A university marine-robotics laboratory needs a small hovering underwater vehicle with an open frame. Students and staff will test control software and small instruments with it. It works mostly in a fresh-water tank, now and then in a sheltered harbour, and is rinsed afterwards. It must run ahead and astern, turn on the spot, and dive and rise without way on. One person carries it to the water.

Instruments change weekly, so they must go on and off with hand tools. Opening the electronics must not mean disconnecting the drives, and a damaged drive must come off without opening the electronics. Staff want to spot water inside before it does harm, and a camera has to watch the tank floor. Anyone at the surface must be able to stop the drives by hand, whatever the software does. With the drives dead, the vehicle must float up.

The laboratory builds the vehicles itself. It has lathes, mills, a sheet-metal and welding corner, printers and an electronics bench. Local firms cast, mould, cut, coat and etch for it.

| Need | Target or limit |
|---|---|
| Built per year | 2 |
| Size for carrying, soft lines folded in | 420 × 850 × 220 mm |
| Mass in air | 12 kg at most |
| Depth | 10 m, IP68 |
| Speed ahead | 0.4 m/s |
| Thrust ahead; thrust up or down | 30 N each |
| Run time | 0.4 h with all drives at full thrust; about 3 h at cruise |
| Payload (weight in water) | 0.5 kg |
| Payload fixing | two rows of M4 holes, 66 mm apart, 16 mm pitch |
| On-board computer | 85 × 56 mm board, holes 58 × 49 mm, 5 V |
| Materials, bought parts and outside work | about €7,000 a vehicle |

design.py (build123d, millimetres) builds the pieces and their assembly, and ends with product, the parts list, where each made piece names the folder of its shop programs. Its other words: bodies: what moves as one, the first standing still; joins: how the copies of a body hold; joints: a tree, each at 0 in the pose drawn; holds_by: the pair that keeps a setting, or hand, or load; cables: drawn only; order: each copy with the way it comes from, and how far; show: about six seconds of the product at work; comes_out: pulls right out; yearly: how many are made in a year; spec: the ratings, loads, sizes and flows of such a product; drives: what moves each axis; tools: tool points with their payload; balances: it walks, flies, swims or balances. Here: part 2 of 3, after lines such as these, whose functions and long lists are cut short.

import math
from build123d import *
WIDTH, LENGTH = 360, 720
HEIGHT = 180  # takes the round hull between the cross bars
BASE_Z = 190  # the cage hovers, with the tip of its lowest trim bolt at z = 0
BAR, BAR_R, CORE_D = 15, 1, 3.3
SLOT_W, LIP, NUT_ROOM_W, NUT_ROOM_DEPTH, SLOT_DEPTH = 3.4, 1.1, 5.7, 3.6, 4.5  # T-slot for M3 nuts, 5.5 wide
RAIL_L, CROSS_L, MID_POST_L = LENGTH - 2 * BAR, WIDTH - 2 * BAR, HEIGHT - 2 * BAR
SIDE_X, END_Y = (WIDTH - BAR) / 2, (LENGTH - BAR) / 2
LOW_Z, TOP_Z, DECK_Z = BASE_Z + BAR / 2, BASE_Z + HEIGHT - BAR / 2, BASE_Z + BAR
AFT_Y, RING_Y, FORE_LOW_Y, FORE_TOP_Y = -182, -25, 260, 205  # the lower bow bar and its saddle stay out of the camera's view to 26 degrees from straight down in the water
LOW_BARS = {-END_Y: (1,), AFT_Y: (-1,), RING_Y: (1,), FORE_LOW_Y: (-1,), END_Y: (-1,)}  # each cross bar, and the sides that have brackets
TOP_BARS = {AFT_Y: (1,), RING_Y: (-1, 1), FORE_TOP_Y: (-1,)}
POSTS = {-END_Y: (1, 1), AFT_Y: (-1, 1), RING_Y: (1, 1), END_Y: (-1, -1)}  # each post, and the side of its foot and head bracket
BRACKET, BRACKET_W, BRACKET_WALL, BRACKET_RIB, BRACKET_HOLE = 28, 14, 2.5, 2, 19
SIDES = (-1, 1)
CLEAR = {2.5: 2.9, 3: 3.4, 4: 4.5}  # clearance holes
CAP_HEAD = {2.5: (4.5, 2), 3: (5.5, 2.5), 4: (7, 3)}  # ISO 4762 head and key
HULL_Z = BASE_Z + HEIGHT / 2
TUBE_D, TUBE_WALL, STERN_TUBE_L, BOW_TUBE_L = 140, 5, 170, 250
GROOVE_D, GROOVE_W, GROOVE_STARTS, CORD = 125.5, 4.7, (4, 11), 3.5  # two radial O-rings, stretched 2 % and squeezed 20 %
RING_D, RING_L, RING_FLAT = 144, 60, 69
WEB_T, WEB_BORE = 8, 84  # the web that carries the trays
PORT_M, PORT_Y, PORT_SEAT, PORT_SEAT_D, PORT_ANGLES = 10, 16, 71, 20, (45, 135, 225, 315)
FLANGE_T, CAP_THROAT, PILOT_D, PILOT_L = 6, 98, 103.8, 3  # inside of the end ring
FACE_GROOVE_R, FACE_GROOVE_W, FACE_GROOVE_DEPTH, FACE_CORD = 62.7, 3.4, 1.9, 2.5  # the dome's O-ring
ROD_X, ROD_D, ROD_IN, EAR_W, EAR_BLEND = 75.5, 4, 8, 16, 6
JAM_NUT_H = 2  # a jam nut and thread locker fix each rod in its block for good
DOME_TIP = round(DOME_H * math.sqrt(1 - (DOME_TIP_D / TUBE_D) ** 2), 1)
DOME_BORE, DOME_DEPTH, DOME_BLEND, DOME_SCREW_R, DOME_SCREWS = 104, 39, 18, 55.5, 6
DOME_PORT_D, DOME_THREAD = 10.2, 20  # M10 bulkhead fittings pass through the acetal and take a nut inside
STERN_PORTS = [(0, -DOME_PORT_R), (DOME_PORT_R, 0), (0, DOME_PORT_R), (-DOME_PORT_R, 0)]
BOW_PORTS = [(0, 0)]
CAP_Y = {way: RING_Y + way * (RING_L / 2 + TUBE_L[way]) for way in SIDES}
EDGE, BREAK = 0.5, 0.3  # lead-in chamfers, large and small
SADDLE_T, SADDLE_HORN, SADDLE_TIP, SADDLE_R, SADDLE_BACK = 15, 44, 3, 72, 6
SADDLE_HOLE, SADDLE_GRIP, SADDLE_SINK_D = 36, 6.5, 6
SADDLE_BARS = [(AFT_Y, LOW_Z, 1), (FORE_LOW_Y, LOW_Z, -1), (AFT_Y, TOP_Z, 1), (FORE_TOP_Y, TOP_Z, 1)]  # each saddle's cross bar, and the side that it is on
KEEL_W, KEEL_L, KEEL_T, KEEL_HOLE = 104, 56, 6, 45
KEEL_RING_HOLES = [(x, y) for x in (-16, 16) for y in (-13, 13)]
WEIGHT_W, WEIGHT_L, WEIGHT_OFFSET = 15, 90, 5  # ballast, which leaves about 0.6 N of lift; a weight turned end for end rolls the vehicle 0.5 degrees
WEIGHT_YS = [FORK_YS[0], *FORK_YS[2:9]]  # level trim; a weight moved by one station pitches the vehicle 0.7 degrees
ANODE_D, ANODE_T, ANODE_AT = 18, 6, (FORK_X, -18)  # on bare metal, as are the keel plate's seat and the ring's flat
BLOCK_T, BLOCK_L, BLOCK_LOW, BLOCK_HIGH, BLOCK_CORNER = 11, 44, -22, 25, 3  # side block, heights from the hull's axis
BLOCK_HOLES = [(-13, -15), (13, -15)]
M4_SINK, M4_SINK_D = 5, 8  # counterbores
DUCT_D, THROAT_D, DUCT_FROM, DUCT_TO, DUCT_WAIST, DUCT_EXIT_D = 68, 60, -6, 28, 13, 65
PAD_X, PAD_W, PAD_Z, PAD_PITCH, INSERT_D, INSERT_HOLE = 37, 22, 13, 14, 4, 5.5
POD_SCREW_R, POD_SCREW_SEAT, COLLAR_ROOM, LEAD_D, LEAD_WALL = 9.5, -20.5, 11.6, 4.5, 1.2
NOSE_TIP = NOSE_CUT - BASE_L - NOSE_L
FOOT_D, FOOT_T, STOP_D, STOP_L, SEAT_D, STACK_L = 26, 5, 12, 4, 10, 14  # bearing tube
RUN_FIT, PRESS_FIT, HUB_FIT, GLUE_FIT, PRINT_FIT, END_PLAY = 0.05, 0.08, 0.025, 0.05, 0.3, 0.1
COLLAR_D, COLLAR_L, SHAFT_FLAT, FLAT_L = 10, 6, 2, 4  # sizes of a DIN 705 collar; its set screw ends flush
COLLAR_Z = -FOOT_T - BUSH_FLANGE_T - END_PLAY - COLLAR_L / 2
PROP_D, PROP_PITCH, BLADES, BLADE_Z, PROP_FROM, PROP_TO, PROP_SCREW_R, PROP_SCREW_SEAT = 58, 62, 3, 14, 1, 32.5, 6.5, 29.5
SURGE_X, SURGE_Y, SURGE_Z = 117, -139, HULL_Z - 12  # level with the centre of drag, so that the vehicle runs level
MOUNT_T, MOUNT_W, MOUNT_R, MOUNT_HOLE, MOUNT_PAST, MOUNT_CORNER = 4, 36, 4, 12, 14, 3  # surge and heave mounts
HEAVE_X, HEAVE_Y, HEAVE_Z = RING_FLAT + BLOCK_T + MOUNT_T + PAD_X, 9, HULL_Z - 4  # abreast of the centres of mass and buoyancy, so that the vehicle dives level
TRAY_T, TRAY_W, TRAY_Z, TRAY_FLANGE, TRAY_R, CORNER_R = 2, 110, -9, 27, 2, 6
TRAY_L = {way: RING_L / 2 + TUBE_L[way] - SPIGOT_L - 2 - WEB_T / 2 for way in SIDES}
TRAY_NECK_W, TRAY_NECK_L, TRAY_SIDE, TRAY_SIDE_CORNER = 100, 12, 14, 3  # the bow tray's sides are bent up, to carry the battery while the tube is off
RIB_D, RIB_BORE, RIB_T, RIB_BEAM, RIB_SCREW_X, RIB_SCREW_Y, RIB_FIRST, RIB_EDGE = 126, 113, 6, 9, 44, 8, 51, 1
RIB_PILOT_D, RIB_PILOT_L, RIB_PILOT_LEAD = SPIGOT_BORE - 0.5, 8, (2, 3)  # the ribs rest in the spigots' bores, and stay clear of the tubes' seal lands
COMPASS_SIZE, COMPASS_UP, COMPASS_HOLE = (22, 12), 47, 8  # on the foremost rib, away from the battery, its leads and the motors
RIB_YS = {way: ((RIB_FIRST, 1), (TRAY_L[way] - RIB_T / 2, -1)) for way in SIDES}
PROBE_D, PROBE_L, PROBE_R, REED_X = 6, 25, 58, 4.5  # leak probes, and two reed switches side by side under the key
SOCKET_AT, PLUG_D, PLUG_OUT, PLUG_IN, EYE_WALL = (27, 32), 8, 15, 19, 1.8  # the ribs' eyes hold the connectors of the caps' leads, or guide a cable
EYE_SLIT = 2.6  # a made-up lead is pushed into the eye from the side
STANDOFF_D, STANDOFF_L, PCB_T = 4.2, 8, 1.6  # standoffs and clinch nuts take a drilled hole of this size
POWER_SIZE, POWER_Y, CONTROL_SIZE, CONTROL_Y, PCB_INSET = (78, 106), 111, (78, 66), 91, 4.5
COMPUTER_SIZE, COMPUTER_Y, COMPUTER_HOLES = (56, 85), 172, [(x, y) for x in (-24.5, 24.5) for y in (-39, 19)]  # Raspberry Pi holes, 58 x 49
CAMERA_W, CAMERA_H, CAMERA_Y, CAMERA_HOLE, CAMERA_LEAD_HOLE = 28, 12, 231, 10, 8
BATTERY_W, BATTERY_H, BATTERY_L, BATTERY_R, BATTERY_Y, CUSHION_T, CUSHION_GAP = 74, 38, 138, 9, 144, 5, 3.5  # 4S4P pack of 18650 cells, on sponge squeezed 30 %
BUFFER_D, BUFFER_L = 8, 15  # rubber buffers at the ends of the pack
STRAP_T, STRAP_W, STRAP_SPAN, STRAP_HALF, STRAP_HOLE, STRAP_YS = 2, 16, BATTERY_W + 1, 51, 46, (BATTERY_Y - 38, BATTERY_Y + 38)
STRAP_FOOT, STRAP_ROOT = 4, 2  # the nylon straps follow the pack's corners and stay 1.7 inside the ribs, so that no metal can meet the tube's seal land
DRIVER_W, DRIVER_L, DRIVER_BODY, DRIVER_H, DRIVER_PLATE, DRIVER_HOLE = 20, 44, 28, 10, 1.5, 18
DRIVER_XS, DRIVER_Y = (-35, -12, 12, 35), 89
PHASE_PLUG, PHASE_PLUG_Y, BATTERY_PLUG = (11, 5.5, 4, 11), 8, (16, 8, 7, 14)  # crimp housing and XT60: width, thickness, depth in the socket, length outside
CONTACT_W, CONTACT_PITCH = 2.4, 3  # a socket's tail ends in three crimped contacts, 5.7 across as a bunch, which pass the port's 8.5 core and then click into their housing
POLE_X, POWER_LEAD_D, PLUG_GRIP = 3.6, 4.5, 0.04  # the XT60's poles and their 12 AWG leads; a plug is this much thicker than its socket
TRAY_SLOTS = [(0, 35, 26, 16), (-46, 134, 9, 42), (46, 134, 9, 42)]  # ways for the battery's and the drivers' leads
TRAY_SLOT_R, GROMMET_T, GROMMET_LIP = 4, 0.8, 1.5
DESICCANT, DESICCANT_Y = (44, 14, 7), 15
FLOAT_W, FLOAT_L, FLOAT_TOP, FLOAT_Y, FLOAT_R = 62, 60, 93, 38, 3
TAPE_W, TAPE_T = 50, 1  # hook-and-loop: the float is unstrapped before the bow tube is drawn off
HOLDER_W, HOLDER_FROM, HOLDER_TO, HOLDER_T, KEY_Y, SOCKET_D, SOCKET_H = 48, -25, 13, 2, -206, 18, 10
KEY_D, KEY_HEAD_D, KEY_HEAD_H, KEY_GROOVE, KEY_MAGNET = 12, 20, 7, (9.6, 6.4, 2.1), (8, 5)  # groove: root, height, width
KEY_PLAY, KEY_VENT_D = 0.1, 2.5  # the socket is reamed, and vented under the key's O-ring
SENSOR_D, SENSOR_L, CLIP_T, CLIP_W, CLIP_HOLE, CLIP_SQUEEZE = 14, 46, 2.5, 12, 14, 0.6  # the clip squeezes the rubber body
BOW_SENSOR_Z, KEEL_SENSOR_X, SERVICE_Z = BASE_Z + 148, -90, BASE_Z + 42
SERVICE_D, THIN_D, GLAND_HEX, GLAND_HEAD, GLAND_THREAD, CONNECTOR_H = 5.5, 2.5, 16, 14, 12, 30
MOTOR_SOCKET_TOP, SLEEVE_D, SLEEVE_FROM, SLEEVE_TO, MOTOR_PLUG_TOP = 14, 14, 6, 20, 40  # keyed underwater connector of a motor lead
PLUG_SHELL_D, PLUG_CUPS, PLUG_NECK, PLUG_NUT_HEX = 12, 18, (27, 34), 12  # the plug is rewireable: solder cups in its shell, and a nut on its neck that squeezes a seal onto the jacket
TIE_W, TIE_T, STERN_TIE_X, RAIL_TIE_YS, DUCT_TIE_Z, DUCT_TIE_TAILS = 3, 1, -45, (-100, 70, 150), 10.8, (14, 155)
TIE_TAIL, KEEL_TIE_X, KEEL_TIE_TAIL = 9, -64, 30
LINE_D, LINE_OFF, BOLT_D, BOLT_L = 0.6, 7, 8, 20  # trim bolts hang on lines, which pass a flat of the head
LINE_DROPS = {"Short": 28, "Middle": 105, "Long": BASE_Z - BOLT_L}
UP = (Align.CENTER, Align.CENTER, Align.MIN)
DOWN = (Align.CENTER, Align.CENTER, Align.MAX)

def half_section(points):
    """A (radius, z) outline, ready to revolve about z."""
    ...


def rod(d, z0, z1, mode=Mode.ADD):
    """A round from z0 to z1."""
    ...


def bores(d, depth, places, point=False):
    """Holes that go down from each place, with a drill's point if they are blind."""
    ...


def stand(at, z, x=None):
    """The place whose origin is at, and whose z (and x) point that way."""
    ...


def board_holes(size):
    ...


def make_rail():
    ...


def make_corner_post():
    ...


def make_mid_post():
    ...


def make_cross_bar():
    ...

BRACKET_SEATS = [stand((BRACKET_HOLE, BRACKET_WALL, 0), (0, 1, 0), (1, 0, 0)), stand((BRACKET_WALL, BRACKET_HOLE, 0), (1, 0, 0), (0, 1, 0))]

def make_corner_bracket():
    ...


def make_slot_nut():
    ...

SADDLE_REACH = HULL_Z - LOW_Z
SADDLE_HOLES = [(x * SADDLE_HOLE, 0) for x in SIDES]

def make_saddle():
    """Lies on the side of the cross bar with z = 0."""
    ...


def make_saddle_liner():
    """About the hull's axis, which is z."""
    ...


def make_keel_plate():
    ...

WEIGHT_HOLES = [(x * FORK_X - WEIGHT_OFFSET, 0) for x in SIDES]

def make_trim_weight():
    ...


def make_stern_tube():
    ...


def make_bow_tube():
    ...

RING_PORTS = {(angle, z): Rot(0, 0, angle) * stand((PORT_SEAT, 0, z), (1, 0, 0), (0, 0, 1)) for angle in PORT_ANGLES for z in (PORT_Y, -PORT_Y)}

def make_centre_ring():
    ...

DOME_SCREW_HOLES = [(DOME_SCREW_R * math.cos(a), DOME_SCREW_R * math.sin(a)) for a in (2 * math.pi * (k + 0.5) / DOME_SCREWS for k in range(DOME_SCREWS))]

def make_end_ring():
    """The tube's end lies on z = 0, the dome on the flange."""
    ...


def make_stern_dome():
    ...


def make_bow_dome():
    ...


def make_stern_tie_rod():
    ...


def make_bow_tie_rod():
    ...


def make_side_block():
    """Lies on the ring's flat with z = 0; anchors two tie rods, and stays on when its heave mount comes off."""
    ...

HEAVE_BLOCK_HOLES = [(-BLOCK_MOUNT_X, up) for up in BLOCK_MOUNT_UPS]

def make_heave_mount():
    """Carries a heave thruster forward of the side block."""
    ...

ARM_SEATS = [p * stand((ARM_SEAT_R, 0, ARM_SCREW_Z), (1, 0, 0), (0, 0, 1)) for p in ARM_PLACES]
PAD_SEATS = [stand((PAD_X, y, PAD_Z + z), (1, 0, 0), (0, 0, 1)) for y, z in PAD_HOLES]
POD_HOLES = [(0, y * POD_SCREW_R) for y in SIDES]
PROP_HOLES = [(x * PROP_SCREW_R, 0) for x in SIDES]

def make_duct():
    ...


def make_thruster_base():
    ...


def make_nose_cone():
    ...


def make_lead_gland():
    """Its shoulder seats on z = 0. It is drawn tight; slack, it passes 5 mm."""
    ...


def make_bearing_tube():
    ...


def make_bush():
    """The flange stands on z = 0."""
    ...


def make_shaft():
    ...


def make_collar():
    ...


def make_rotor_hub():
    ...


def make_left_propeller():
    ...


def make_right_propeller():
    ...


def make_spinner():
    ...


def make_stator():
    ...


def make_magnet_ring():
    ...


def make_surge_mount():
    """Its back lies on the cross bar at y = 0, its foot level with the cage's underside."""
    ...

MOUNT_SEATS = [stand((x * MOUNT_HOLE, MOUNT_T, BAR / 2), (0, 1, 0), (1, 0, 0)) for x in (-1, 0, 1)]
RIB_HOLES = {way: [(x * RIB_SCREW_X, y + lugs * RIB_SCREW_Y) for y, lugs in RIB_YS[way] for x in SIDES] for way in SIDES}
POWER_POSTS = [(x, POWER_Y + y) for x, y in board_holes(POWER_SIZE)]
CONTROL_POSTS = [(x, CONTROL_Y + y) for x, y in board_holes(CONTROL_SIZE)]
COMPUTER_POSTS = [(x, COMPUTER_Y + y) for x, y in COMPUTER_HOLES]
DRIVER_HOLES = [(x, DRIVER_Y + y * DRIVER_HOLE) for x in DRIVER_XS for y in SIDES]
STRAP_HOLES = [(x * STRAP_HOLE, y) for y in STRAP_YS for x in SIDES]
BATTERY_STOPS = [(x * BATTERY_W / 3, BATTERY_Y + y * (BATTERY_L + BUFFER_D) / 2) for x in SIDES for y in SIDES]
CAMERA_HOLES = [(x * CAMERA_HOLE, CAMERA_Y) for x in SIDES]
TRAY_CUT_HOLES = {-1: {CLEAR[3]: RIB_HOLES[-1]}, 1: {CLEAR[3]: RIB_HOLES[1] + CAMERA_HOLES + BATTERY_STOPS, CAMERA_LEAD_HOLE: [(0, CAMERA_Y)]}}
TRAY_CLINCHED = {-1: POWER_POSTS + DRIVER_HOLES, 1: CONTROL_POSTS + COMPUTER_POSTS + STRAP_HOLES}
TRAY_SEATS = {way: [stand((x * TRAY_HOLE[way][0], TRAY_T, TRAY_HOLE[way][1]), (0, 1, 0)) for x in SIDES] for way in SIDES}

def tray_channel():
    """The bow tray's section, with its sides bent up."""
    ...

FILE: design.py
def tray(way, slots=(), channel=None):
    """The flange lies on the web at y = 0, the underside on z = 0."""
    with BuildPart() as sheet:
        with BuildSketch(Plane.YZ) as side:
            Polygon((0, 0), (TRAY_L[way], 0), (TRAY_L[way], TRAY_T), (TRAY_T, TRAY_T), (TRAY_T, TRAY_FLANGE), (0, TRAY_FLANGE), align=None)
            fillet(side.vertices().sort_by_distance((0, 0))[0], TRAY_R + TRAY_T)
            fillet(side.vertices().sort_by_distance((TRAY_T, TRAY_T))[0], TRAY_R)
        extrude(amount=(TRAY_NECK_W if channel else TRAY_W) / 2, both=True)
        edges = sheet.edges()
        fillet(edges.filter_by(Axis.Y).group_by(Axis.Z)[-1] + edges.filter_by(Axis.Z).group_by(Axis.Y)[-1], CORNER_R)
        if channel:
            add(channel)
        for d, places in [*TRAY_CUT_HOLES[way].items(), (STANDOFF_D, TRAY_CLINCHED[way])]:
            add(bores(d, TRAY_T, [(x, y, TRAY_T) for x, y in places]), mode=Mode.SUBTRACT)
        add(bores(CLEAR[3], TRAY_T, TRAY_SEATS[way]), mode=Mode.SUBTRACT)
        for x, y, w, length in slots:
            with BuildSketch():
                with Locations((x, y)):
                    RectangleRounded(w, length, TRAY_SLOT_R)
            extrude(amount=TRAY_T, mode=Mode.SUBTRACT)
    return sheet.part


def make_stern_tray():
    return tray(-1, TRAY_SLOTS)


def make_bow_tray():
    return tray(1, channel=tray_channel())


def grommet(w, length):
    """Lines a slot of the tray, whose underside is z = 0."""
    with BuildPart() as liner:
        for grow, z, high in ((0, 0, TRAY_T), (GROMMET_LIP, TRAY_T, GROMMET_T), (GROMMET_LIP, 0, -GROMMET_T)):
            with BuildSketch(Plane.XY.offset(z)):
                RectangleRounded(w + 2 * grow, length + 2 * grow, TRAY_SLOT_R + grow)
                RectangleRounded(w - 2 * GROMMET_T, length - 2 * GROMMET_T, TRAY_SLOT_R - GROMMET_T, mode=Mode.SUBTRACT)
            extrude(amount=high)
    return liner.part


COMPASS_HOLES = [(x * COMPASS_HOLE, 0) for x in SIDES]


def make_tray_rib():
    """About the hull's axis, which is z; y is up, the lugs under the tray point to +z and the pilot to -z."""
    r, bore, pilot, half, (taper, lead) = RIB_D / 2, RIB_BORE / 2, RIB_PILOT_D / 2, RIB_T / 2, RIB_PILOT_LEAD
    tip, pad = -half - RIB_PILOT_L, COMPASS_UP - COMPASS_SIZE[1] / 2
    with BuildPart() as rib:
        revolve(half_section([(bore, tip), (pilot - taper, tip), (pilot, tip + lead), (pilot, -half), (r - RIB_EDGE, -half), (r, RIB_EDGE - half),
                              (r, half - RIB_EDGE), (r - RIB_EDGE, half), (bore, half)]), Axis.Z)
        with BuildSketch():
            with Locations((0, TRAY_Z)):
                Rectangle(RIB_BORE + 2, RIB_BEAM, align=(Align.CENTER, Align.MAX))
            with Locations((0, pad)):
                Rectangle(COMPASS_SIZE[0], bore - pad, align=(Align.CENTER, Align.MIN))
            with Locations((0, -PROBE_R)):
                Circle(PROBE_D / 2 + EYE_WALL)
            Circle(bore + 1, mode=Mode.INTERSECT)
            for x in SIDES:
                eye = Vector(x * SOCKET_AT[0], SOCKET_AT[1])
                with Locations(Location(eye, math.degrees(math.atan2(eye.Y, eye.X)))):
                    Rectangle(bore + 1 - eye.length, 4, align=(Align.MIN, Align.CENTER))
                    Circle(PLUG_D / 2 + EYE_WALL)
                    Circle((PLUG_D + PRINT_FIT) / 2, mode=Mode.SUBTRACT)
                    Rectangle(PLUG_D, EYE_SLIT, align=(Align.MAX, Align.CENTER), mode=Mode.SUBTRACT)
        extrude(amount=half, both=True)
        add(bores(PROBE_D + PRINT_FIT, RIB_T, [(x, y * PROBE_R, half) for x, y in ((0, -1), (-REED_X, 1), (REED_X, 1))]), mode=Mode.SUBTRACT)
        add(bores(1.7, RIB_T, [(x, COMPASS_UP, half) for x, _ in COMPASS_HOLES]), mode=Mode.SUBTRACT)
        with Locations(*[(x * RIB_SCREW_X, TRAY_Z, 0) for x in SIDES]):
            Box(8, RIB_BEAM, RIB_SCREW_Y + 4, align=(Align.CENTER, Align.MAX, Align.MIN))
        add(bores(2.3, RIB_BEAM, [stand((x * RIB_SCREW_X, TRAY_Z, RIB_SCREW_Y), (0, 1, 0)) for x in SIDES]), mode=Mode.SUBTRACT)
    return rib.part


STRAP_DEPTH = CUSHION_GAP + BATTERY_H


def make_battery_strap():
    """A hat section under the tray, whose underside is z = 0."""
    inner, outer = STRAP_SPAN / 2, STRAP_SPAN / 2 + STRAP_T
    side = [(inner, -STRAP_DEPTH), (inner, 0), (STRAP_HALF, 0), (STRAP_HALF, -STRAP_FOOT), (outer, -STRAP_FOOT), (outer, -STRAP_DEPTH - STRAP_T)]
    with BuildPart() as strap:
        with BuildSketch(Plane.XZ) as section:
            Polygon(*[(-x, z) for x, z in side], *reversed(side), align=None)
            for (x, z), radius in ((side[0], BATTERY_R), (side[4], STRAP_ROOT), (side[5], BATTERY_R + STRAP_T)):
                fillet([v for v in section.vertices() if abs(abs(v.X) - x) + abs(v.Y - z) < 0.01], radius)
        extrude(amount=STRAP_W / 2, both=True)
        chamfer([edge for face in strap.faces().filter_by(Axis.Y) for edge in face.edges()], EDGE)
        add(bores(CLEAR[3], STRAP_FOOT, [(x * STRAP_HOLE, 0) for x in SIDES]), mode=Mode.SUBTRACT)
    return strap.part


CUSHION_SIZE = (BATTERY_W - 24, BATTERY_L - 30)


def make_battery_cushion():
    with BuildPart() as cushion:
        with BuildSketch():
            RectangleRounded(*CUSHION_SIZE, CORNER_R)
        extrude(amount=CUSHION_T)
    return cushion.part


PCB_CORNER, PCB_HOLE = 3, 3.2


def bare_board(size):
    with BuildPart() as board:
        with BuildSketch():
            RectangleRounded(*size, PCB_CORNER)
            with Locations(*board_holes(size)):
                Circle(PCB_HOLE / 2, mode=Mode.SUBTRACT)
        extrude(amount=PCB_T)
    return board.part


def make_power_board():
    return bare_board(POWER_SIZE)


def make_controller_board():
    return bare_board(CONTROL_SIZE)


def make_computer():
    front = COMPUTER_SIZE[1] / 2
    with BuildPart() as computer:
        with BuildSketch():
            RectangleRounded(*COMPUTER_SIZE, PCB_CORNER)
            with Locations(*COMPUTER_HOLES):
                Circle(2.75 / 2, mode=Mode.SUBTRACT)
        extrude(amount=PCB_T)
        for x, y, w, length, h in ((17.8, front - 9, 16, 21, 13.5), (0, front - 7, 13, 17, 16), (-18, front - 7, 13, 17, 16),  # Ethernet and USB
                                   (-24.5, -10, 5, 51, 8.5), (-3, -15, 15, 15, 6), (23, -10, 11, 15, 6), (-6, 14, 9, 9, 1.2)):  # header, sink, video, hub
            with Locations((x, y, PCB_T)):
                Box(w, length, h, align=UP)
    return computer.part


def make_camera():
    """Its back lies on the tray at z = 0, and it looks down through the tube."""
    with BuildPart() as camera:
        with BuildSketch():
            RectangleRounded(CAMERA_W, CAMERA_W, 3)
        extrude(amount=-CAMERA_H)
        rod(14, -CAMERA_H, -CAMERA_H - 16)
        rod(17, -CAMERA_H - 16, -CAMERA_H - 21)
        add(bores(3, 6, [(x * CAMERA_HOLE, 0) for x in SIDES]), mode=Mode.SUBTRACT)
    return camera.part


def make_compass():
    with BuildPart() as compass:
        with BuildSketch():
            RectangleRounded(*COMPASS_SIZE, 2)
            with Locations(*COMPASS_HOLES):
                Circle(2.4 / 2, mode=Mode.SUBTRACT)
        extrude(amount=PCB_T)
        Box(8, COMPASS_SIZE[1], 5, align=UP)
    return compass.part


def flat_plug(width, thickness, inside, outside, less=0):
    """A plug keyed by two cut corners; the socket's mouth is z = 0."""
    with BuildPart() as plug:
        with BuildSketch(Plane.XY.offset(-inside)) as section:
            Rectangle(width - less, thickness - less)
            chamfer(section.vertices().group_by(Axis.X)[-1], thickness / 4)
        extrude(amount=inside + outside)
    return plug.part


BATTERY_SOCKET, PHASE_SOCKET = stand((0, -BATTERY_L / 2, 0), (0, -1, 0), (1, 0, 0)), Pos(0, PHASE_PLUG_Y, DRIVER_H)


def make_phase_plug():
    """The contacts are pushed in from the back, and an extractor frees them again."""
    _, _, inside, outside = PHASE_PLUG
    body = flat_plug(*PHASE_PLUG)
    with BuildPart() as housing:
        add(body)
        with Locations((0, 0, outside)):
            with GridLocations(CONTACT_PITCH, 0, 3, 1):
                Box(CONTACT_W, CONTACT_W, inside + outside, align=DOWN, mode=Mode.SUBTRACT)
    return housing.part


def make_battery_plug():
    """Each lead, with the sleeve soldered to it, reaches its pin at the bottom of the socket."""
    _, _, inside, outside = BATTERY_PLUG
    body = flat_plug(*BATTERY_PLUG)
    with BuildPart() as plug:
        add(body)
        add(bores(POWER_LEAD_D, inside + outside, [(x * POLE_X, 0, outside) for x in SIDES]), mode=Mode.SUBTRACT)
    return plug.part


def make_battery():
    socket = BATTERY_SOCKET * flat_plug(*BATTERY_PLUG, PLUG_GRIP)
    with BuildPart() as battery:
        with BuildSketch(Plane.XZ):
            RectangleRounded(BATTERY_W, BATTERY_H, BATTERY_R)
        extrude(amount=BATTERY_L / 2, both=True)
        add(socket, mode=Mode.SUBTRACT)
    return battery.part


def make_battery_stop():
    with BuildPart() as buffer:
        rod(BUFFER_D, 0, BUFFER_L)
        fillet(buffer.edges().sort_by(Axis.Z)[-1], 2)
        rod(3, 0, 6, Mode.SUBTRACT)
    return buffer.part


def make_speed_controller():
    """Its heat spreader lies on z = 0."""
    socket = PHASE_SOCKET * flat_plug(*PHASE_PLUG, PLUG_GRIP)
    with BuildPart() as driver:
        with BuildSketch():
            RectangleRounded(DRIVER_W, DRIVER_L, 3)
            with Locations((0, DRIVER_HOLE), (0, -DRIVER_HOLE)):
                Circle(CLEAR[3] / 2, mode=Mode.SUBTRACT)
        extrude(amount=DRIVER_PLATE)
        Box(DRIVER_W - 1, DRIVER_BODY, DRIVER_H, align=UP)
        fillet(driver.edges().filter_by(Axis.Y).group_by(Axis.Z)[-1], 2)
        add(socket, mode=Mode.SUBTRACT)
    return driver.part


def make_probe():
    with BuildPart() as probe:
        rod(PROBE_D, 0, PROBE_L)
        chamfer(probe.edges().filter_by(GeomType.CIRCLE), EDGE)
    return probe.part


def make_cap_connector():
    """The socket passes through a rib at z = 0; the plug is at -z."""
    with BuildPart() as connector:
        rod(PLUG_D, -PLUG_OUT, PLUG_IN)
        chamfer(connector.edges().filter_by(GeomType.CIRCLE), 1.5)
    return connector.part


def make_desiccant():
    with BuildPart() as bag:
        Box(*DESICCANT, align=UP)
        fillet(bag.edges().filter_by(Axis.X), 3)
    return bag.part


# ================================================================ fittings outside
def float_outline():
    """About the hull's axis, y up."""
    with BuildSketch() as outline:
        Rectangle(FLOAT_W, FLOAT_TOP, align=(Align.CENTER, Align.MIN))
        fillet(outline.vertices().group_by(Axis.Y)[-1], FLOAT_R)
        Circle(TUBE_D / 2, mode=Mode.SUBTRACT)
    return outline.sketch


def make_trim_float():
    outline = float_outline()
    with BuildPart() as block:
        extrude(outline, amount=FLOAT_L / 2, both=True)
    return block.part


def make_float_tape():
    """Drawn taut: straight from the tube to the float's corners."""
    corner = Vector(FLOAT_W / 2 - FLOAT_R, FLOAT_TOP - FLOAT_R)
    leaves = math.atan2(corner.Y, corner.X) - math.acos((TUBE_D / 2 - FLOAT_R) / corner.length)
    out = Vector(math.cos(leaves), math.sin(leaves))
    with BuildPart() as tape:
        with BuildSketch():
            for grow, mode in ((TAPE_T, Mode.ADD), (0, Mode.SUBTRACT)):
                side = [out * (TUBE_D / 2 + grow), corner + out * (FLOAT_R + grow)]
                Circle(TUBE_D / 2 + grow, mode=mode)
                Polygon(*[(p.X, p.Y) for p in side], *[(-p.X, p.Y) for p in reversed(side)], align=None, mode=mode)
                RectangleRounded(FLOAT_W + 2 * grow, FLOAT_TOP + grow, FLOAT_R + grow, align=(Align.CENTER, Align.MIN), mode=mode)
            with Locations((0, FLOAT_TOP + TAPE_T)):
                Rectangle(FLOAT_W - 2 * FLOAT_R, TAPE_T, align=(Align.CENTER, Align.MIN))  # the lap
        extrude(amount=TAPE_W / 2, both=True)
    return tape.part


KEY_SEAT = TUBE_D / 2 + HOLDER_T


def make_key_holder():
    """About the hull's axis, which is y; the key's socket stands on z."""
    with BuildPart() as holder:
        with BuildSketch(Plane.XY.offset(TUBE_D / 4)):
            with Locations((0, (HOLDER_FROM + HOLDER_TO) / 2)):
                RectangleRounded(HOLDER_W, HOLDER_TO - HOLDER_FROM, 2)
        extrude(amount=TUBE_D / 2)
        Cylinder(KEY_SEAT, TUBE_D, rotation=(90, 0, 0), mode=Mode.INTERSECT)
        rod(SOCKET_D, TUBE_D / 2 - 2, KEY_SEAT + SOCKET_H)
        Cylinder(TUBE_D / 2, TUBE_D, rotation=(90, 0, 0), mode=Mode.SUBTRACT)
        bore, top = KEY_D / 2, KEY_SEAT + SOCKET_H
        revolve(half_section([(0, 0), (bore, 0), (bore, top - 1), (bore + EDGE, top), (0, top)]), Axis.Z, mode=Mode.SUBTRACT)
        with Locations((0, 0, KEY_SEAT + KEY_VENT_D / 2)):
            Cylinder(KEY_VENT_D / 2, SOCKET_D + 2, rotation=(0, 90, 0), mode=Mode.SUBTRACT)
    return holder.part


def make_magnet_key():
    (root, at, w), (magnet, deep), r, top = KEY_GROOVE, KEY_MAGNET, (KEY_D - KEY_PLAY) / 2, SOCKET_H + KEY_HEAD_H
    pocket = (magnet + 2 * GLUE_FIT) / 2
    with BuildPart() as key:
        revolve(half_section([(0, deep), (pocket, deep), (pocket, 0), (r - EDGE, 0), (r, EDGE), (r, at), (root / 2, at), (root / 2, at + w), (r, at + w), (r, SOCKET_H),
                              (KEY_HEAD_D / 2, SOCKET_H), (KEY_HEAD_D / 2, top - 3), (KEY_HEAD_D / 2 - 3, top), (0, top)]), Axis.Z)
    return key.part


CLIP_SEATS = [Pos(x * CLIP_HOLE, 0, CLIP_T) for x in SIDES]


def make_sensor_clip():
    """Lies on the bar at z = 0, along x; the sensor lies along y."""
    r, centre = SENSOR_D / 2, SENSOR_D / 2 - CLIP_SQUEEZE
    with BuildPart() as clip:
        with BuildSketch():
            SlotCenterToCenter(2 * CLIP_HOLE, CLIP_W)
        extrude(amount=CLIP_T)
        for grow, mode in ((CLIP_T, Mode.ADD), (0, Mode.SUBTRACT)):
            with BuildSketch(Plane.XZ):
                with Locations((0, centre)):
                    Circle(r + grow)
                Rectangle(2 * (r + grow), centre, align=(Align.CENTER, Align.MIN))
                Rectangle(4 * r, 4 * r, align=(Align.CENTER, Align.MIN), mode=Mode.INTERSECT)
            extrude(amount=CLIP_W / 2, both=True, mode=mode)
        add(bores(CLEAR[3], CLIP_T, CLIP_SEATS), mode=Mode.SUBTRACT)
    return clip.part


SENSOR_TAIL = 14


def make_moulded_body():
    """A hydrophone or the capped service plug: the cable enters its tail, SENSOR_TAIL behind the clip."""
    r, tip = SENSOR_D / 2, SENSOR_L - SENSOR_TAIL
    with BuildPart() as body:
        revolve(half_section([(0, -SENSOR_TAIL), (4, -SENSOR_TAIL), (r, 6 - SENSOR_TAIL), (r, tip), (0, tip)]), Axis.Z)
        fillet(body.edges().sort_by(Axis.Z)[-1], 4)
    return body.part


GLAND_SEAL = (6.5, 2.1, 1.15)  # the O-ring's groove under the head: radius, width, depth


def bulkhead_fitting(cap_d, height, bore=0, length=GLAND_THREAD):
    """An M10 x 1.5 bulkhead fitting; its head seats on z = 0."""
    radius, w, deep = GLAND_SEAL
    with BuildPart() as fitting:
        with BuildSketch():
            RegularPolygon(GLAND_HEX / 2, 6, major_radius=False)
        extrude(amount=5)
        rod(cap_d, 5, height)
        chamfer(fitting.edges().sort_by(Axis.Z)[-1], 0.8)
        rod(PORT_M, -length, 0)
        revolve(half_section([(radius - w / 2, 0), (radius + w / 2, 0), (radius + w / 2, deep), (radius - w / 2, deep)]), Axis.Z, mode=Mode.SUBTRACT)
        if bore:
            rod(bore + 0.2, -length, height, Mode.SUBTRACT)
    return fitting.part


def make_motor_plug():
    """Rewireable; its locking sleeve screws onto the socket, whose head seats on z = 0."""
    r, barrel, shell, bore, (shoulder, end) = SLEEVE_D / 2, PORT_M / 2, PLUG_SHELL_D / 2, LEAD_D / 2, PLUG_NECK
    with BuildPart() as plug:
        revolve(half_section([(barrel, SLEEVE_FROM), (r, SLEEVE_FROM), (r, SLEEVE_TO), (shell, SLEEVE_TO), (shell, shoulder), (barrel, shoulder), (barrel, end),
                              (bore, end), (bore, PLUG_CUPS), (0, PLUG_CUPS), (0, MOTOR_SOCKET_TOP), (barrel, MOTOR_SOCKET_TOP)]), Axis.Z)
    return plug.part


def make_plug_nut():
    shoulder, end = PLUG_NECK
    with BuildPart() as cap:
        with BuildSketch(Plane.XY.offset(shoulder + 1)):
            RegularPolygon(PLUG_NUT_HEX / 2, 6, major_radius=False)
        extrude(amount=end - shoulder)
        rod(PLUG_NUT_HEX - 1, end, MOTOR_PLUG_TOP)
        fillet(cap.edges().sort_by(Axis.Z)[-1], 2)
        rod(PORT_M, shoulder, end, Mode.SUBTRACT)
        rod(LEAD_D, end, MOTOR_PLUG_TOP, Mode.SUBTRACT)
    return cap.part


def cable_tie(held, head, tail):
    """A band round the outline of what it holds, with its head and tail pointing along x."""
    with BuildSketch() as inside:
        make_hull(held)
    with BuildPart() as tie:
        with BuildSketch():
            add(inside.sketch)
            offset(amount=TIE_T)
            with Locations(head):
                Rectangle(5, 4, align=(Align.MIN, Align.CENTER))
                Rectangle(tail, TIE_T, align=(Align.MIN, Align.CENTER))
            add(inside.sketch, mode=Mode.SUBTRACT)
        extrude(amount=TIE_W / 2, both=True)
    return tie.part


def bar_tie(cables, tail=TIE_TAIL):
    """Round a bar and the cables (x, y, d) that lie along it."""
    edges = Wire.make_rect(BAR, BAR).edges() + [Pos(x, y) * Edge.make_circle(d / 2) for x, y, d in cables]
    return cable_tie(edges, Pos(BAR / 2, 0), tail)


STERN_TIE_CABLES = [(2, (BAR + SERVICE_D) / 2, SERVICE_D), (-3, (BAR + THIN_D) / 2, THIN_D)]
KEEL_TIE_CABLES = [(0, (BAR + THIN_D) / 2, THIN_D)]
RAIL_TIE_CABLES = [((BAR + THIN_D) / 2 + 0.2, (BAR + THIN_D) / 2 + 0.2, THIN_D)]


def duct_tie(tail):
    """Round a surge duct and the mount under it, y up."""
    edges = [Edge.make_circle(DUCT_D / 2), *(Pos(0, -PAD_X - MOUNT_T / 2) * Wire.make_rect(MOUNT_W, MOUNT_T)).edges()]
    return cable_tie(edges, Rot(0, 0, -12) * Pos(DUCT_D / 2, 0), tail)


def trim_line(drop):
    """Tied round a bar whose axis is y, and under the head of a bolt that hangs drop below it."""
    with BuildPart() as line:
        with BuildSketch(Plane.XZ):
            RectangleRounded(BAR + 2 * LINE_D, BAR + 2 * LINE_D, BAR_R + LINE_D)
            RectangleRounded(BAR, BAR, BAR_R, mode=Mode.SUBTRACT)
        extrude(amount=LINE_D / 2, both=True)
        neck = -BAR / 2 - drop
        with Locations((0, 0, neck - LINE_D)):
            Cylinder(LINE_D / 2, drop + LINE_D / 2, align=UP)
        with BuildSketch(Plane.XY.offset(neck)):
            with Locations((0, LINE_OFF)):
                Circle(BOLT_D / 2 + LINE_D)
            with Locations((0, LINE_OFF / 2)):
                Rectangle(LINE_D, LINE_OFF)
            with Locations((0, LINE_OFF)):
                Circle(BOLT_D / 2, mode=Mode.SUBTRACT)
        extrude(amount=-LINE_D)
    return line.part


# ================================================================ standard parts
def cap_screw(d, length):
    head, key = CAP_HEAD[d]
    with BuildPart() as screw:
        rod(head, 0, d)
        rod(d, -length, 0)
        with BuildSketch(Plane.XY.offset(d)):
            RegularPolygon(key / 2, 6, major_radius=False)
        extrude(amount=-0.55 * d, mode=Mode.SUBTRACT)
    return screw.part


def round_head_screw(d, length, head, high, point=0):
    shank = [(d / 2, point - length), (0.2, -length)] if point else [(d / 2, -length)]
    with BuildPart() as screw:
        revolve(half_section([(0, high), (0.3 * head, high), (head / 2, 0.35 * high), (head / 2, 0), (d / 2, 0), *shank, (0, -length)]), Axis.Z)
    return screw.part


def nut(d, flats, high, collar=0):
    with BuildPart() as part:
        with BuildSketch():
            RegularPolygon(flats / 2, 6, major_radius=False)
        extrude(amount=high)
        if collar:
            rod(flats - 0.4, high, high + collar)
        rod(d, 0, high + collar, Mode.SUBTRACT)
    return part.part


def sleeve(d, bore, z0, z1):
    with BuildPart() as part:
        rod(d, z0, z1)
        if bore:
            rod(bore, z0, z1, Mode.SUBTRACT)
    return part.part


def make_clinch_nut():
    with BuildPart() as part:
        rod(6.35, 0, 1.5)
        rod(STANDOFF_D, -0.9, 0)
        rod(3, -0.9, 1.5, Mode.SUBTRACT)
    return part.part


def o_ring(bore, cord):
    with BuildPart() as ring:
        Torus((bore + cord) / 2, cord / 2)
    return ring.part


def make_trim_bolt():
    with BuildPart() as bolt:
        with BuildSketch():
            RegularPolygon(13 / 2, 6, major_radius=False)
        extrude(amount=5.3)
        rod(BOLT_D, -BOLT_L, 0)
    return bolt.part


# ================================================================ where everything sits
X, Y, Z = Vector(1, 0, 0), Vector(0, 1, 0), Vector(0, 0, 1)
FLIP = Rot(180, 0, 0)


def on_hull(y, way=-1):
    """On the hull's axis, z pointing that way along it, y up."""
    return stand((0, y, HULL_Z), Y * way, X * -way)


def each(places, within):
    return [p * (q if isinstance(q, Location) else Location(q)) for p in places for q in within]


def top_of(holes, z):
    return [(x, y, z) for x, y in holes]


def under(holes, z):
    return [Pos(x, y, z) * FLIP for x, y in holes]


def corner(at, first, second):
    """A bracket in the corner at, with its legs along first and second."""
    return stand(at, first.cross(second), first)


RING = on_hull(RING_Y)
CAPS = [on_hull(CAP_Y[way], way) for way in SIDES]
DOMES = [cap * Pos(0, 0, FLANGE_T) for cap in CAPS]
TRAYS = {way: stand((0, RING_Y + way * WEB_T / 2, HULL_Z + TRAY_Z), Z, X * way) for way in SIDES}
STERN, BOW = TRAYS[-1], TRAYS[1]
RIBS = [on_hull(RING_Y + way * (WEB_T / 2 + y), way * lugs) for way in SIDES for y, lugs in RIB_YS[way]]
AXES = ["port surge", "starboard surge", "port heave", "starboard heave"]
THRUSTERS = [stand((x * SURGE_X, SURGE_Y, SURGE_Z), -Y, -Z) for x in SIDES] + [stand((x * HEAVE_X, HEAVE_Y, HEAVE_Z), Z, X * -x) for x in SIDES]
BLOCKS = [stand((x * RING_FLAT, RING_Y, HULL_Z), X * x, Y * x) for x in SIDES]
MOUNTS = [Pos(x * SURGE_X, AFT_Y + BAR / 2, BASE_Z) for x in SIDES]
SADDLES = [stand((0, y + way * BAR / 2, z), Y * way, X * way * math.copysign(1, z - HULL_Z)) for y, z, way in SADDLE_BARS]
KEEL = Pos(0, RING_Y, DECK_Z)
WEIGHTS = each([KEEL], under([(WEIGHT_OFFSET, y) for y in WEIGHT_YS], 0))
ANODE = KEEL * Pos(*ANODE_AT) * FLIP
CROSS_BARS = [(y, z) for z, bars in ((LOW_Z, LOW_BARS), (TOP_Z, TOP_BARS)) for y in bars]
COMPASS = RIBS[3] * Pos(0, COMPASS_UP, -RIB_T / 2) * Rot(0, 180, 0)
CLIPS = [stand((CROSS_L / 2, END_Y, BOW_SENSOR_Z), -X, Z), Pos(KEEL_SENSOR_X, FORE_LOW_Y, DECK_Z), stand((-CROSS_L / 2, RING_Y, SERVICE_Z), X, -Z)]
CLIPPED = each(CLIPS, [stand((0, 0, SENSOR_D / 2), Y, X)])
POWER_BOARD = Pos(0, (STERN * Pos(0, POWER_Y)).position.Y, HULL_Z + TRAY_Z + STANDOFF_L)
CONTROL_BOARD, COMPUTER = BOW * Pos(0, CONTROL_Y, STANDOFF_L), BOW * Pos(0, COMPUTER_Y, STANDOFF_L)
BATTERY = BOW * Pos(0, BATTERY_Y, -CUSHION_GAP - BATTERY_H / 2)
DRIVERS = [Pos(x, (STERN * Pos(0, DRIVER_Y)).position.Y, HULL_Z + TRAY_Z) * Rot(0, 180, 0) for x in DRIVER_XS]
KEY = Pos(0, KEY_Y, HULL_Z + KEY_SEAT)
PORTS = {key: RING * place for key, place in RING_PORTS.items()}
LEAD_PORTS = [PORTS[angle, z] for z in (PORT_Y, -PORT_Y) for angle in (225, 315)]
STERN_FITTINGS, BOW_FITTINGS = each(DOMES[:1], top_of(STERN_PORTS, DOME_TIP)), each(DOMES[1:], top_of(BOW_PORTS, DOME_TIP))
BRACKETS = [corner((x * SIDE_X, y + way * BAR / 2, z), Y * way, Z * up) for x in SIDES for y, ways in POSTS.items()
            for way, z, up in zip(ways, (DECK_Z, TOP_Z - BAR / 2), (1, -1))]
BRACKETS += [corner((x * CROSS_L / 2, y + way * BAR / 2, z), X * -x, Y * way) for z, bars in ((LOW_Z, LOW_BARS), (TOP_Z, TOP_BARS))
             for y, ways in bars.items() for way in ways for x in SIDES]
LINES = {"Short": [Pos(-86, -END_Y, LOW_Z) * Rot(0, 0, -90)], "Middle": [Pos(-SIDE_X, -165, LOW_Z), Pos(SIDE_X, -48, LOW_Z)], "Long": [Pos(-SIDE_X, 28, LOW_Z)]}

AT = {
    "Rail": [stand((x * SIDE_X, 0, z), Y, X) for x in SIDES for z in (LOW_Z, TOP_Z)],
    "Corner post": [Pos(x * SIDE_X, y * END_Y, HULL_Z) for x in SIDES for y in SIDES],
    "Mid post": [Pos(x * SIDE_X, y, HULL_Z) for x in SIDES for y in (AFT_Y, RING_Y)],
    "Cross bar": [stand((0, y, z), X, Y) for y, z in CROSS_BARS],
    "End screw": [stand((x * WIDTH / 2, y, z), X * x) for y, z in CROSS_BARS for x in SIDES],
    "Corner bracket": BRACKETS,
    "Bracket screw": each(BRACKETS, BRACKET_SEATS),
    "Saddle": SADDLES,
    "Saddle liner": each(SADDLES, [(0, SADDLE_REACH, SADDLE_T / 2)]),
    "Saddle screw": each(SADDLES, top_of(SADDLE_HOLES, SADDLE_GRIP)),
    "Keel plate": [KEEL],
    "Keel screw": each([KEEL], [(x * KEEL_HOLE, 0, KEEL_T) for x in SIDES]),
    "Ring screw": each([KEEL], under(KEEL_RING_HOLES, 0)),
    "Trim weight": WEIGHTS,
    "Weight screw": each(WEIGHTS, top_of(WEIGHT_HOLES, WEIGHT_W - M4_SINK)),
    "Anode": [ANODE],
    "Anode screw": [ANODE * Pos(0, 0, ANODE_T)],
    "Surge mount": MOUNTS,
    "Mount screw": each(MOUNTS, MOUNT_SEATS),
    "Sensor clip": CLIPS,
    "Clip screw": each(CLIPS, CLIP_SEATS),
    "Hydrophone": CLIPPED[:2],
    "Service plug": CLIPPED[2:],
    "Centre ring": [RING],
    "Stern tube": [on_hull(RING_Y - RING_L / 2, -1)],
    "Bow tube": [on_hull(RING_Y + RING_L / 2, 1)],
    "End ring": CAPS,
    "Stern dome": DOMES[:1],
    "Bow dome": DOMES[1:],
    "Dome screw": each(CAPS, under(DOME_SCREW_HOLES, 0)),
    "Dome seal": each(CAPS, [(0, 0, FLANGE_T - FACE_GROOVE_DEPTH / 2)]),
    "Tube seal": each([on_hull(RING_Y + way * RING_L / 2, way) for way in SIDES] + each(CAPS, [FLIP]), [(0, 0, start + GROOVE_W / 2) for start in GROOVE_STARTS]),
    "Side block": BLOCKS,
    "Block screw": each(BLOCKS, top_of(BLOCK_HOLES, BLOCK_T - M4_SINK)),
    "Heave mount": [stand((x * (HEAVE_X - PAD_X - MOUNT_T / 2) - MOUNT_T / 2, RING_Y, HULL_Z), X, Y) for x in SIDES],
    "Heave mount screw": [stand((x * (HEAVE_X - PAD_X), RING_Y + along, HULL_Z + up), X * x) for x in SIDES for along, up in HEAVE_BLOCK_HOLES],
    "Stern tie rod": each([on_hull(RING_Y - BLOCK_L / 2 + ROD_IN, -1)], [(x * ROD_X, 0, 0) for x in SIDES]),
    "Bow tie rod": each([on_hull(RING_Y + BLOCK_L / 2 - ROD_IN, 1)], [(x * ROD_X, 0, 0) for x in SIDES]),
    "Jam nut": each([on_hull(RING_Y + way * BLOCK_L / 2, way) for way in SIDES], [Pos(x * ROD_X, 0) * Rot(0, 0, 90) for x in SIDES]),
    "Rod nut": each(CAPS, [Pos(x * ROD_X, 0, FLANGE_T) * Rot(0, 0, 90) for x in SIDES]),
    "Motor socket": LEAD_PORTS,
    "Motor plug": LEAD_PORTS,
    "Plug nut": LEAD_PORTS,
    "Vent plug": [PORTS[135, PORT_Y]],

    "Depth sensor": [PORTS[135, -PORT_Y]],
    "Blank plug": [PORTS[45, PORT_Y]],
    "Relief valve": [PORTS[45, -PORT_Y]],
    "Dome plug": STERN_FITTINGS[2:],
    "Port nut": each(STERN_FITTINGS + BOW_FITTINGS, [Pos(0, 0, DOME_DEPTH - DOME_TIP) * FLIP]),
    "Service connector": STERN_FITTINGS[:1],
    "Sensor penetrator": [STERN_FITTINGS[1], *BOW_FITTINGS],
    "Port seal": each([*PORTS.values(), *STERN_FITTINGS, *BOW_FITTINGS], [(0, 0, GLAND_SEAL[2] / 2)]),
    **{name: THRUSTERS for name in ("Duct", "Thruster base", "Nose cone", "Bearing tube", "Stator", "Magnet ring", "Rotor hub", "Shaft")},
    "Left propeller": THRUSTERS[0::2],
    "Right propeller": THRUSTERS[1::2],
    "Bush": each(THRUSTERS, [Pos(0, 0, STOP_L + STACK_L), Pos(0, 0, -FOOT_T) * FLIP]),
    "Collar": each(THRUSTERS, [(0, 0, COLLAR_Z)]),
    "Collar screw": each(THRUSTERS, [stand((SHAFT_FLAT + 3, 0, COLLAR_Z), X, Z)]),
    "Spinner": each(THRUSTERS, [(0, 0, PROP_TO)]),
    "Propeller screw": each(THRUSTERS, top_of(PROP_HOLES, PROP_SCREW_SEAT)),
    "Pod screw": each(THRUSTERS, under(POD_HOLES, POD_SCREW_SEAT)),
    "Lead gland": each(THRUSTERS, [Pos(0, 0, NOSE_TIP) * FLIP]),
    "Duct screw": each(THRUSTERS, ARM_SEATS),
    "Pad insert": each(THRUSTERS, PAD_SEATS),
    "Surge screw": each(THRUSTERS[:2], [seat * Pos(0, 0, MOUNT_T) for seat in PAD_SEATS]),
    "Heave screw": each(THRUSTERS[2:], [seat * Pos(0, 0, MOUNT_T) for seat in PAD_SEATS]),
    "Stern tray": [STERN],
    "Bow tray": [BOW],
    "Tray screw": each([STERN], TRAY_SEATS[-1]) + each([BOW], TRAY_SEATS[1]),
    "Clinch nut": each([STERN], top_of(DRIVER_HOLES, TRAY_T)) + each([BOW], top_of(STRAP_HOLES, TRAY_T)),
    "Battery grommet": each([STERN], [slot[:2] for slot in TRAY_SLOTS[:1]]),
    "Driver grommet": each([STERN], [slot[:2] for slot in TRAY_SLOTS[1:]]),
    "Tray rib": RIBS,
    "Cap connector": [rib * Pos(x * SOCKET_AT[0], SOCKET_AT[1]) for rib, x in ((RIBS[1], -1), (RIBS[1], 1), (RIBS[3], 1))],
    "Rib screw": each([STERN], top_of(RIB_HOLES[-1], TRAY_T)) + each([BOW], top_of(RIB_HOLES[1], TRAY_T)),
    "Board standoff": each([STERN], POWER_POSTS) + each([BOW], CONTROL_POSTS),
    "Board screw": each([STERN], top_of(POWER_POSTS, STANDOFF_L + PCB_T)) + each([BOW], top_of(CONTROL_POSTS, STANDOFF_L + PCB_T)),
    "Computer standoff": each([BOW], COMPUTER_POSTS),
    "Computer screw": each([BOW], top_of(COMPUTER_POSTS, STANDOFF_L + PCB_T)),
    "Power board": [POWER_BOARD],
    "Controller board": [CONTROL_BOARD],
    "Computer": [COMPUTER],
    "Camera": [BOW * Pos(0, CAMERA_Y)],
    "Camera screw": each([BOW], top_of(CAMERA_HOLES, TRAY_T)),
    "Compass": [COMPASS],
    "Compass screw": each([COMPASS], top_of(COMPASS_HOLES, PCB_T)),
    "Battery": [BATTERY],
    "Battery plug": [BATTERY * BATTERY_SOCKET],
    "Battery stop": each([BOW], under(BATTERY_STOPS, 0)),
    "Stop screw": each([BOW], top_of(BATTERY_STOPS, TRAY_T)),
    "Battery cushion": [BOW * Pos(0, BATTERY_Y, -CUSHION_T)],
    "Battery strap": each([BOW], [(0, y) for y in STRAP_YS]),
    "Strap screw": each([BOW], under(STRAP_HOLES, -STRAP_FOOT)),
    "Speed controller": DRIVERS,
    "Phase plug": each(DRIVERS, [PHASE_SOCKET]),
    "Driver screw": each(DRIVERS, [(0, y * DRIVER_HOLE, DRIVER_PLATE) for y in SIDES]),
    "Reed switch": [RIBS[1] * Pos(x * REED_X, PROBE_R, -RIB_T / 2) for x in SIDES],
    "Leak probe": each([RIBS[1], RIBS[2]], [(0, -PROBE_R, -RIB_T / 2)]),
    "Desiccant": each([STERN, BOW], [(0, DESICCANT_Y, TRAY_T)]),
    "Trim float": [on_hull(FLOAT_Y)],
    "Float tape": [on_hull(FLOAT_Y)],
    "Key holder": [Pos(0, KEY_Y, HULL_Z)],
    "Magnet key": [KEY],
    "Key magnet": [KEY],
    "Key seal": [KEY * Pos(0, 0, KEY_GROOVE[1] + KEY_GROOVE[2] / 2)],
    "Stern tie": [stand((STERN_TIE_X, -END_Y, LOW_Z), -X, -Y)],
    "Keel tie": [stand((KEEL_TIE_X, FORE_LOW_Y, LOW_Z), X, Z)],
    "Rail tie": [stand((-SIDE_X, y, LOW_Z), -Y, X) for y in RAIL_TIE_YS],
    **{name: [stand((x * SURGE_X, SURGE_Y - DUCT_TIE_Z, SURGE_Z), -Y, X)] for name, x in (("Port duct tie", -1), ("Starboard duct tie", 1))},
    **{f"{name} trim line": places for name, places in LINES.items()},
    "Trim bolt": [p * Pos(0, LINE_OFF, -BAR / 2 - LINE_DROPS[name]) for name, places in LINES.items() for p in places],
}
SLOT_GRIPS = {"Bracket screw": BRACKET_WALL, "Saddle screw": SADDLE_GRIP, "Keel screw": KEEL_T, "Mount screw": MOUNT_T, "Clip screw": CLIP_T}
AT["Trim nut"] = each(AT["Trim bolt"], [Pos(0, 0, -LINE_D) * FLIP])
AT["Slot nut"] = [p * Pos(0, 0, -grip - LIP) * FLIP for name, grip in SLOT_GRIPS.items() for p in AT[name]]


def copies(name, piece):
    return [place * piece for place in AT[name]]


if __name__ == "__main__":
    m3x6, m3x8, m3x10, m4x12 = cap_screw(3, 6), cap_screw(3, 8), cap_screw(3, 10), cap_screw(4, 12)
    button6, button8 = (round_head_screw(3, length, 5.7, 1.65) for length in (6, 8))
    assembly = Compound(children=[
        *copies("Rail", make_rail()),  # Rail
        *copies("Corner post", make_corner_post()),  # Corner post
        *copies("Mid post", make_mid_post()),  # Mid post
        *copies("Cross bar", make_cross_bar()),  # Cross bar
        *copies("End screw", round_head_screw(4, 25, 7.6, 2.2)),  # End screw
        *copies("Corner bracket", make_corner_bracket()),  # Corner bracket
        *copies("Bracket screw", m3x6),  # Bracket screw
        *copies("Slot nut", make_slot_nut()),  # Slot nut
        *copies("Saddle", make_saddle()),  # Saddle
        *copies("Saddle liner", make_saddle_liner()),  # Saddle liner
        *copies("Saddle screw", m3x10),  # Saddle screw
        *copies("Keel plate", make_keel_plate()),  # Keel plate
        *copies("Keel screw", m3x10),  # Keel screw
        *copies("Ring screw", m4x12),  # Ring screw
        *copies("Trim weight", make_trim_weight()),  # Trim weight
        *copies("Weight screw", cap_screw(4, 16)),  # Weight screw
        *copies("Anode", sleeve(ANODE_D, CLEAR[4], 0, ANODE_T)),  # Anode
        *copies("Anode screw", m4x12),  # Anode screw
        *copies("Centre ring", make_centre_ring()),  # Centre ring
        *copies("Stern tube", make_stern_tube()),  # Stern tube
        *copies("Bow tube", make_bow_tube()),  # Bow tube
        *copies("End ring", make_end_ring()),  # End ring
        *copies("Stern dome", make_stern_dome()),  # Stern dome
        *copies("Bow dome", make_bow_dome()),  # Bow dome
        *copies("Dome screw", cap_screw(3, 12)),  # Dome screw
        *copies("Dome seal", o_ring(123, FACE_CORD)),  # Dome seal
        *copies("Tube seal", o_ring(GROOVE_D, CORD)),  # Tube seal
        *copies("Side block", make_side_block()),  # Side block
        *copies("Block screw", m4x12),  # Block screw
        *copies("Heave mount", make_heave_mount()),  # Heave mount
        *copies("Heave mount screw", m4x12),  # Heave mount screw
        *copies("Stern tie rod", make_stern_tie_rod()),  # Stern tie rod
        *copies("Bow tie rod", make_bow_tie_rod()),  # Bow tie rod
        *copies("Jam nut", nut(ROD_D, 7, JAM_NUT_H)),  # Jam nut
        *copies("Rod nut", nut(4, 7, 3.2, 1.8)),  # Rod nut
        *copies("Motor socket", bulkhead_fitting(PORT_M, MOTOR_SOCKET_TOP)),  # Motor socket
        *copies("Motor plug", make_motor_plug()),  # Motor plug
        *copies("Plug nut", make_plug_nut()),  # Plug nut
        *copies("Sensor penetrator", bulkhead_fitting(11, GLAND_HEAD, THIN_D, DOME_THREAD)),  # Sensor penetrator
        *copies("Service connector", bulkhead_fitting(14, CONNECTOR_H, 0, DOME_THREAD)),  # Service connector
        *copies("Vent plug", bulkhead_fitting(14, GLAND_HEAD)),  # Vent plug
        *copies("Depth sensor", bulkhead_fitting(14, 11)),  # Depth sensor
        *copies("Blank plug", bulkhead_fitting(12, 9)),  # Blank plug
        *copies("Relief valve", bulkhead_fitting(15, GLAND_HEAD)),  # Relief valve
        *copies("Dome plug", bulkhead_fitting(12, 9, 0, DOME_THREAD)),  # Dome plug
        *copies("Port nut", nut(PORT_M, 16, 5)),  # Port nut
        *copies("Port seal", o_ring(11.5, 1.5)),  # Port seal
        *copies("Duct", make_duct()),  # Duct
        *copies("Thruster base", make_thruster_base()),  # Thruster base
        *copies("Nose cone", make_nose_cone()),  # Nose cone
        *copies("Bearing tube", make_bearing_tube()),  # Bearing tube
        *copies("Bush", make_bush()),  # Bush
        *copies("Stator", make_stator()),  # Stator
        *copies("Magnet ring", make_magnet_ring()),  # Magnet ring
        *copies("Rotor hub", make_rotor_hub()),  # Rotor hub
        *copies("Shaft", make_shaft()),  # Shaft
        *copies("Collar", make_collar()),  # Collar
        *copies("Collar screw", sleeve(3, 0, -3, 0)),  # Collar screw
        *copies("Left propeller", make_left_propeller()),  # Left propeller
        *copies("Right propeller", make_right_propeller()),  # Right propeller
        *copies("Propeller screw", cap_screw(2.5, 8)),  # Propeller screw
        *copies("Spinner", make_spinner()),  # Spinner
        *copies("Pod screw", cap_screw(3, 20)),  # Pod screw
        *copies("Lead gland", make_lead_gland()),  # Lead gland
        *copies("Duct screw", round_head_screw(2.2, 9.5, 4.2, 1.8, 1.8)),  # Duct screw
        *copies("Pad insert", sleeve(INSERT_D, 3, -4, 0)),  # Pad insert
        *copies("Surge mount", make_surge_mount()),  # Surge mount
        *copies("Mount screw", m3x8),  # Mount screw
        *copies("Surge screw", m3x8),  # Surge screw
        *copies("Heave screw", button8),  # Heave screw
        *copies("Stern tray", make_stern_tray()),  # Stern tray
        *copies("Bow tray", make_bow_tray()),  # Bow tray
        *copies("Tray screw", m3x8),  # Tray screw
        *copies("Tray rib", make_tray_rib()),  # Tray rib
        *copies("Clinch nut", make_clinch_nut()),  # Clinch nut
        *copies("Battery grommet", grommet(*TRAY_SLOTS[0][2:])),  # Battery grommet
        *copies("Driver grommet", grommet(*TRAY_SLOTS[1][2:])),  # Driver grommet
        *copies("Cap connector", make_cap_connector()),  # Cap connector
        *copies("Rib screw", round_head_screw(2.9, 9.5, 5.5, 2.4, 2.3)),  # Rib screw
        *copies("Board standoff", sleeve(STANDOFF_D, 3, 0, STANDOFF_L)),  # Board standoff
        *copies("Board screw", m3x6),  # Board screw
        *copies("Computer standoff", sleeve(STANDOFF_D, 2.5, 0, STANDOFF_L)),  # Computer standoff
        *copies("Computer screw", cap_screw(2.5, 6)),  # Computer screw
        *copies("Power board", make_power_board()),  # Power board
        *copies("Controller board", make_controller_board()),  # Controller board
        *copies("Computer", make_computer()),  # Computer
        *copies("Camera", make_camera()),  # Camera
        *copies("Camera screw", m3x6),  # Camera screw
        *copies("Compass", make_compass()),  # Compass
        *copies("Compass screw", round_head_screw(2.2, 6.5, 4.2, 1.8, 1.8)),  # Compass screw
        *copies("Battery", make_battery()),  # Battery
        *copies("Battery plug", make_battery_plug()),  # Battery plug
        *copies("Battery stop", make_battery_stop()),  # Battery stop
        *copies("Stop screw", m3x6),  # Stop screw
        *copies("Battery cushion", make_battery_cushion()),  # Battery cushion
        *copies("Battery strap", make_battery_strap()),  # Battery strap
        *copies("Strap screw", button8),  # Strap screw
        *copies("Speed controller", make_speed_controller()),  # Speed controller
        *copies("Phase plug", make_phase_plug()),  # Phase plug
        *copies("Driver screw", button6),  # Driver screw
        *copies("Reed switch", make_probe()),  # Reed switch
        *copies("Leak probe", make_probe()),  # Leak probe
        *copies("Desiccant", make_desiccant()),  # Desiccant
        *copies("Trim float", make_trim_float()),  # Trim float
        *copies("Float tape", make_float_tape()),  # Float tape
        *copies("Key holder", make_key_holder()),  # Key holder
        *copies("Magnet key", make_magnet_key()),  # Magnet key
        *copies("Key magnet", sleeve(KEY_MAGNET[0], 0, 0, KEY_MAGNET[1])),  # Key magnet
        *copies("Key seal", o_ring(9.5, 1.5)),  # Key seal
        *copies("Sensor clip", make_sensor_clip()),  # Sensor clip
        *copies("Clip screw", m3x6),  # Clip screw
        *copies("Hydrophone", make_moulded_body()),  # Hydrophone
        *copies("Service plug", make_moulded_body()),  # Service plug
        *copies("Stern tie", bar_tie(STERN_TIE_CABLES)),  # Stern tie
        *copies("Keel tie", bar_tie(KEEL_TIE_CABLES, KEEL_TIE_TAIL)),  # Keel tie
        *copies("Rail tie", bar_tie(RAIL_TIE_CABLES)),  # Rail tie
        *copies("Port duct tie", duct_tie(DUCT_TIE_TAILS[0])),  # Port duct tie
        *copies("Starboard duct tie", duct_tie(DUCT_TIE_TAILS[1])),  # Starboard duct tie
        *copies("Short trim line", trim_line(LINE_DROPS["Short"])),  # Short trim line
        *copies("Middle trim line", trim_line(LINE_DROPS["Middle"])),  # Middle trim line
        *copies("Long trim line", trim_line(LINE_DROPS["Long"])),  # Long trim line
        *copies("Trim bolt", make_trim_bolt()),  # Trim bolt
        *copies("Trim nut", nut(BOLT_D, 13, 4)),  # Trim nut
    ])

# ================================================================ the product
def names(piece, *numbers):
    return [f"{piece}-{n}" for n in numbers or range(1, len(AT[piece]) + 1)]


def share(piece, k, of):
    """The copies that belong to the k-th of several like units."""
    count = len(AT[piece]) // of
    return names(piece)[k * count:(k + 1) * count]


def place_of(copy):
    piece, _, number = copy.rpartition("-")
    return AT[piece][int(number) - 1]


def rounded(vector):
    return [round(v, 3) + 0 for v in vector]


def put(what, way=None, travel=30):
    return [{"put": what, **({"from": rounded(way), "travel": travel} if way else {})}]


def axially(what, travel=30, way=1):
    """Each copy comes in along its own z."""
    steps = {}
    for copy in what:
        steps.setdefault(tuple(rounded(place_of(copy).z_axis.direction * way)), []).append(copy)
    return [step for direction, some in steps.items() for step in put(some, direction, travel)]


def in_place(what, how):
    """An O-ring is stretched over its spigot, for which "opened" stands"""
    return [{"put": [copy], "in_place": how} for copy in what]


def group(name, steps, way=None, travel=30):
    return [{"group": name, "steps": steps}, *put([f"@{name}"], way, travel)]


BAR_LENGTHS = {"Rail": RAIL_L, "Corner post": HEIGHT, "Mid post": MID_POST_L, "Cross bar": CROSS_L}


def bar_at(point):
    """The bar in whose slot a point lies."""
    for piece, length in BAR_LENGTHS.items():
        for copy, place in zip(names(piece), AT[piece]):
            p = (place.inverse() * Location(point)).position
            if max(abs(p.X), abs(p.Y)) < BAR / 2 and abs(p.Z) < length / 2:
                return copy


NUT_BARS = {copy: bar_at(place_of(copy).position) for copy in names("Slot nut")}
SCREW_BARS = dict(zip([screw for piece in SLOT_GRIPS for screw in names(piece)], NUT_BARS.values()))


def bar_with_nuts(bar, way=None, travel=30):
    nuts = [copy for copy, holder in NUT_BARS.items() if holder == bar]
    return group(bar, put([bar]) + put(nuts, place_of(bar).z_axis.direction, BAR_LENGTHS[bar.rpartition("-")[0]]), way, travel)
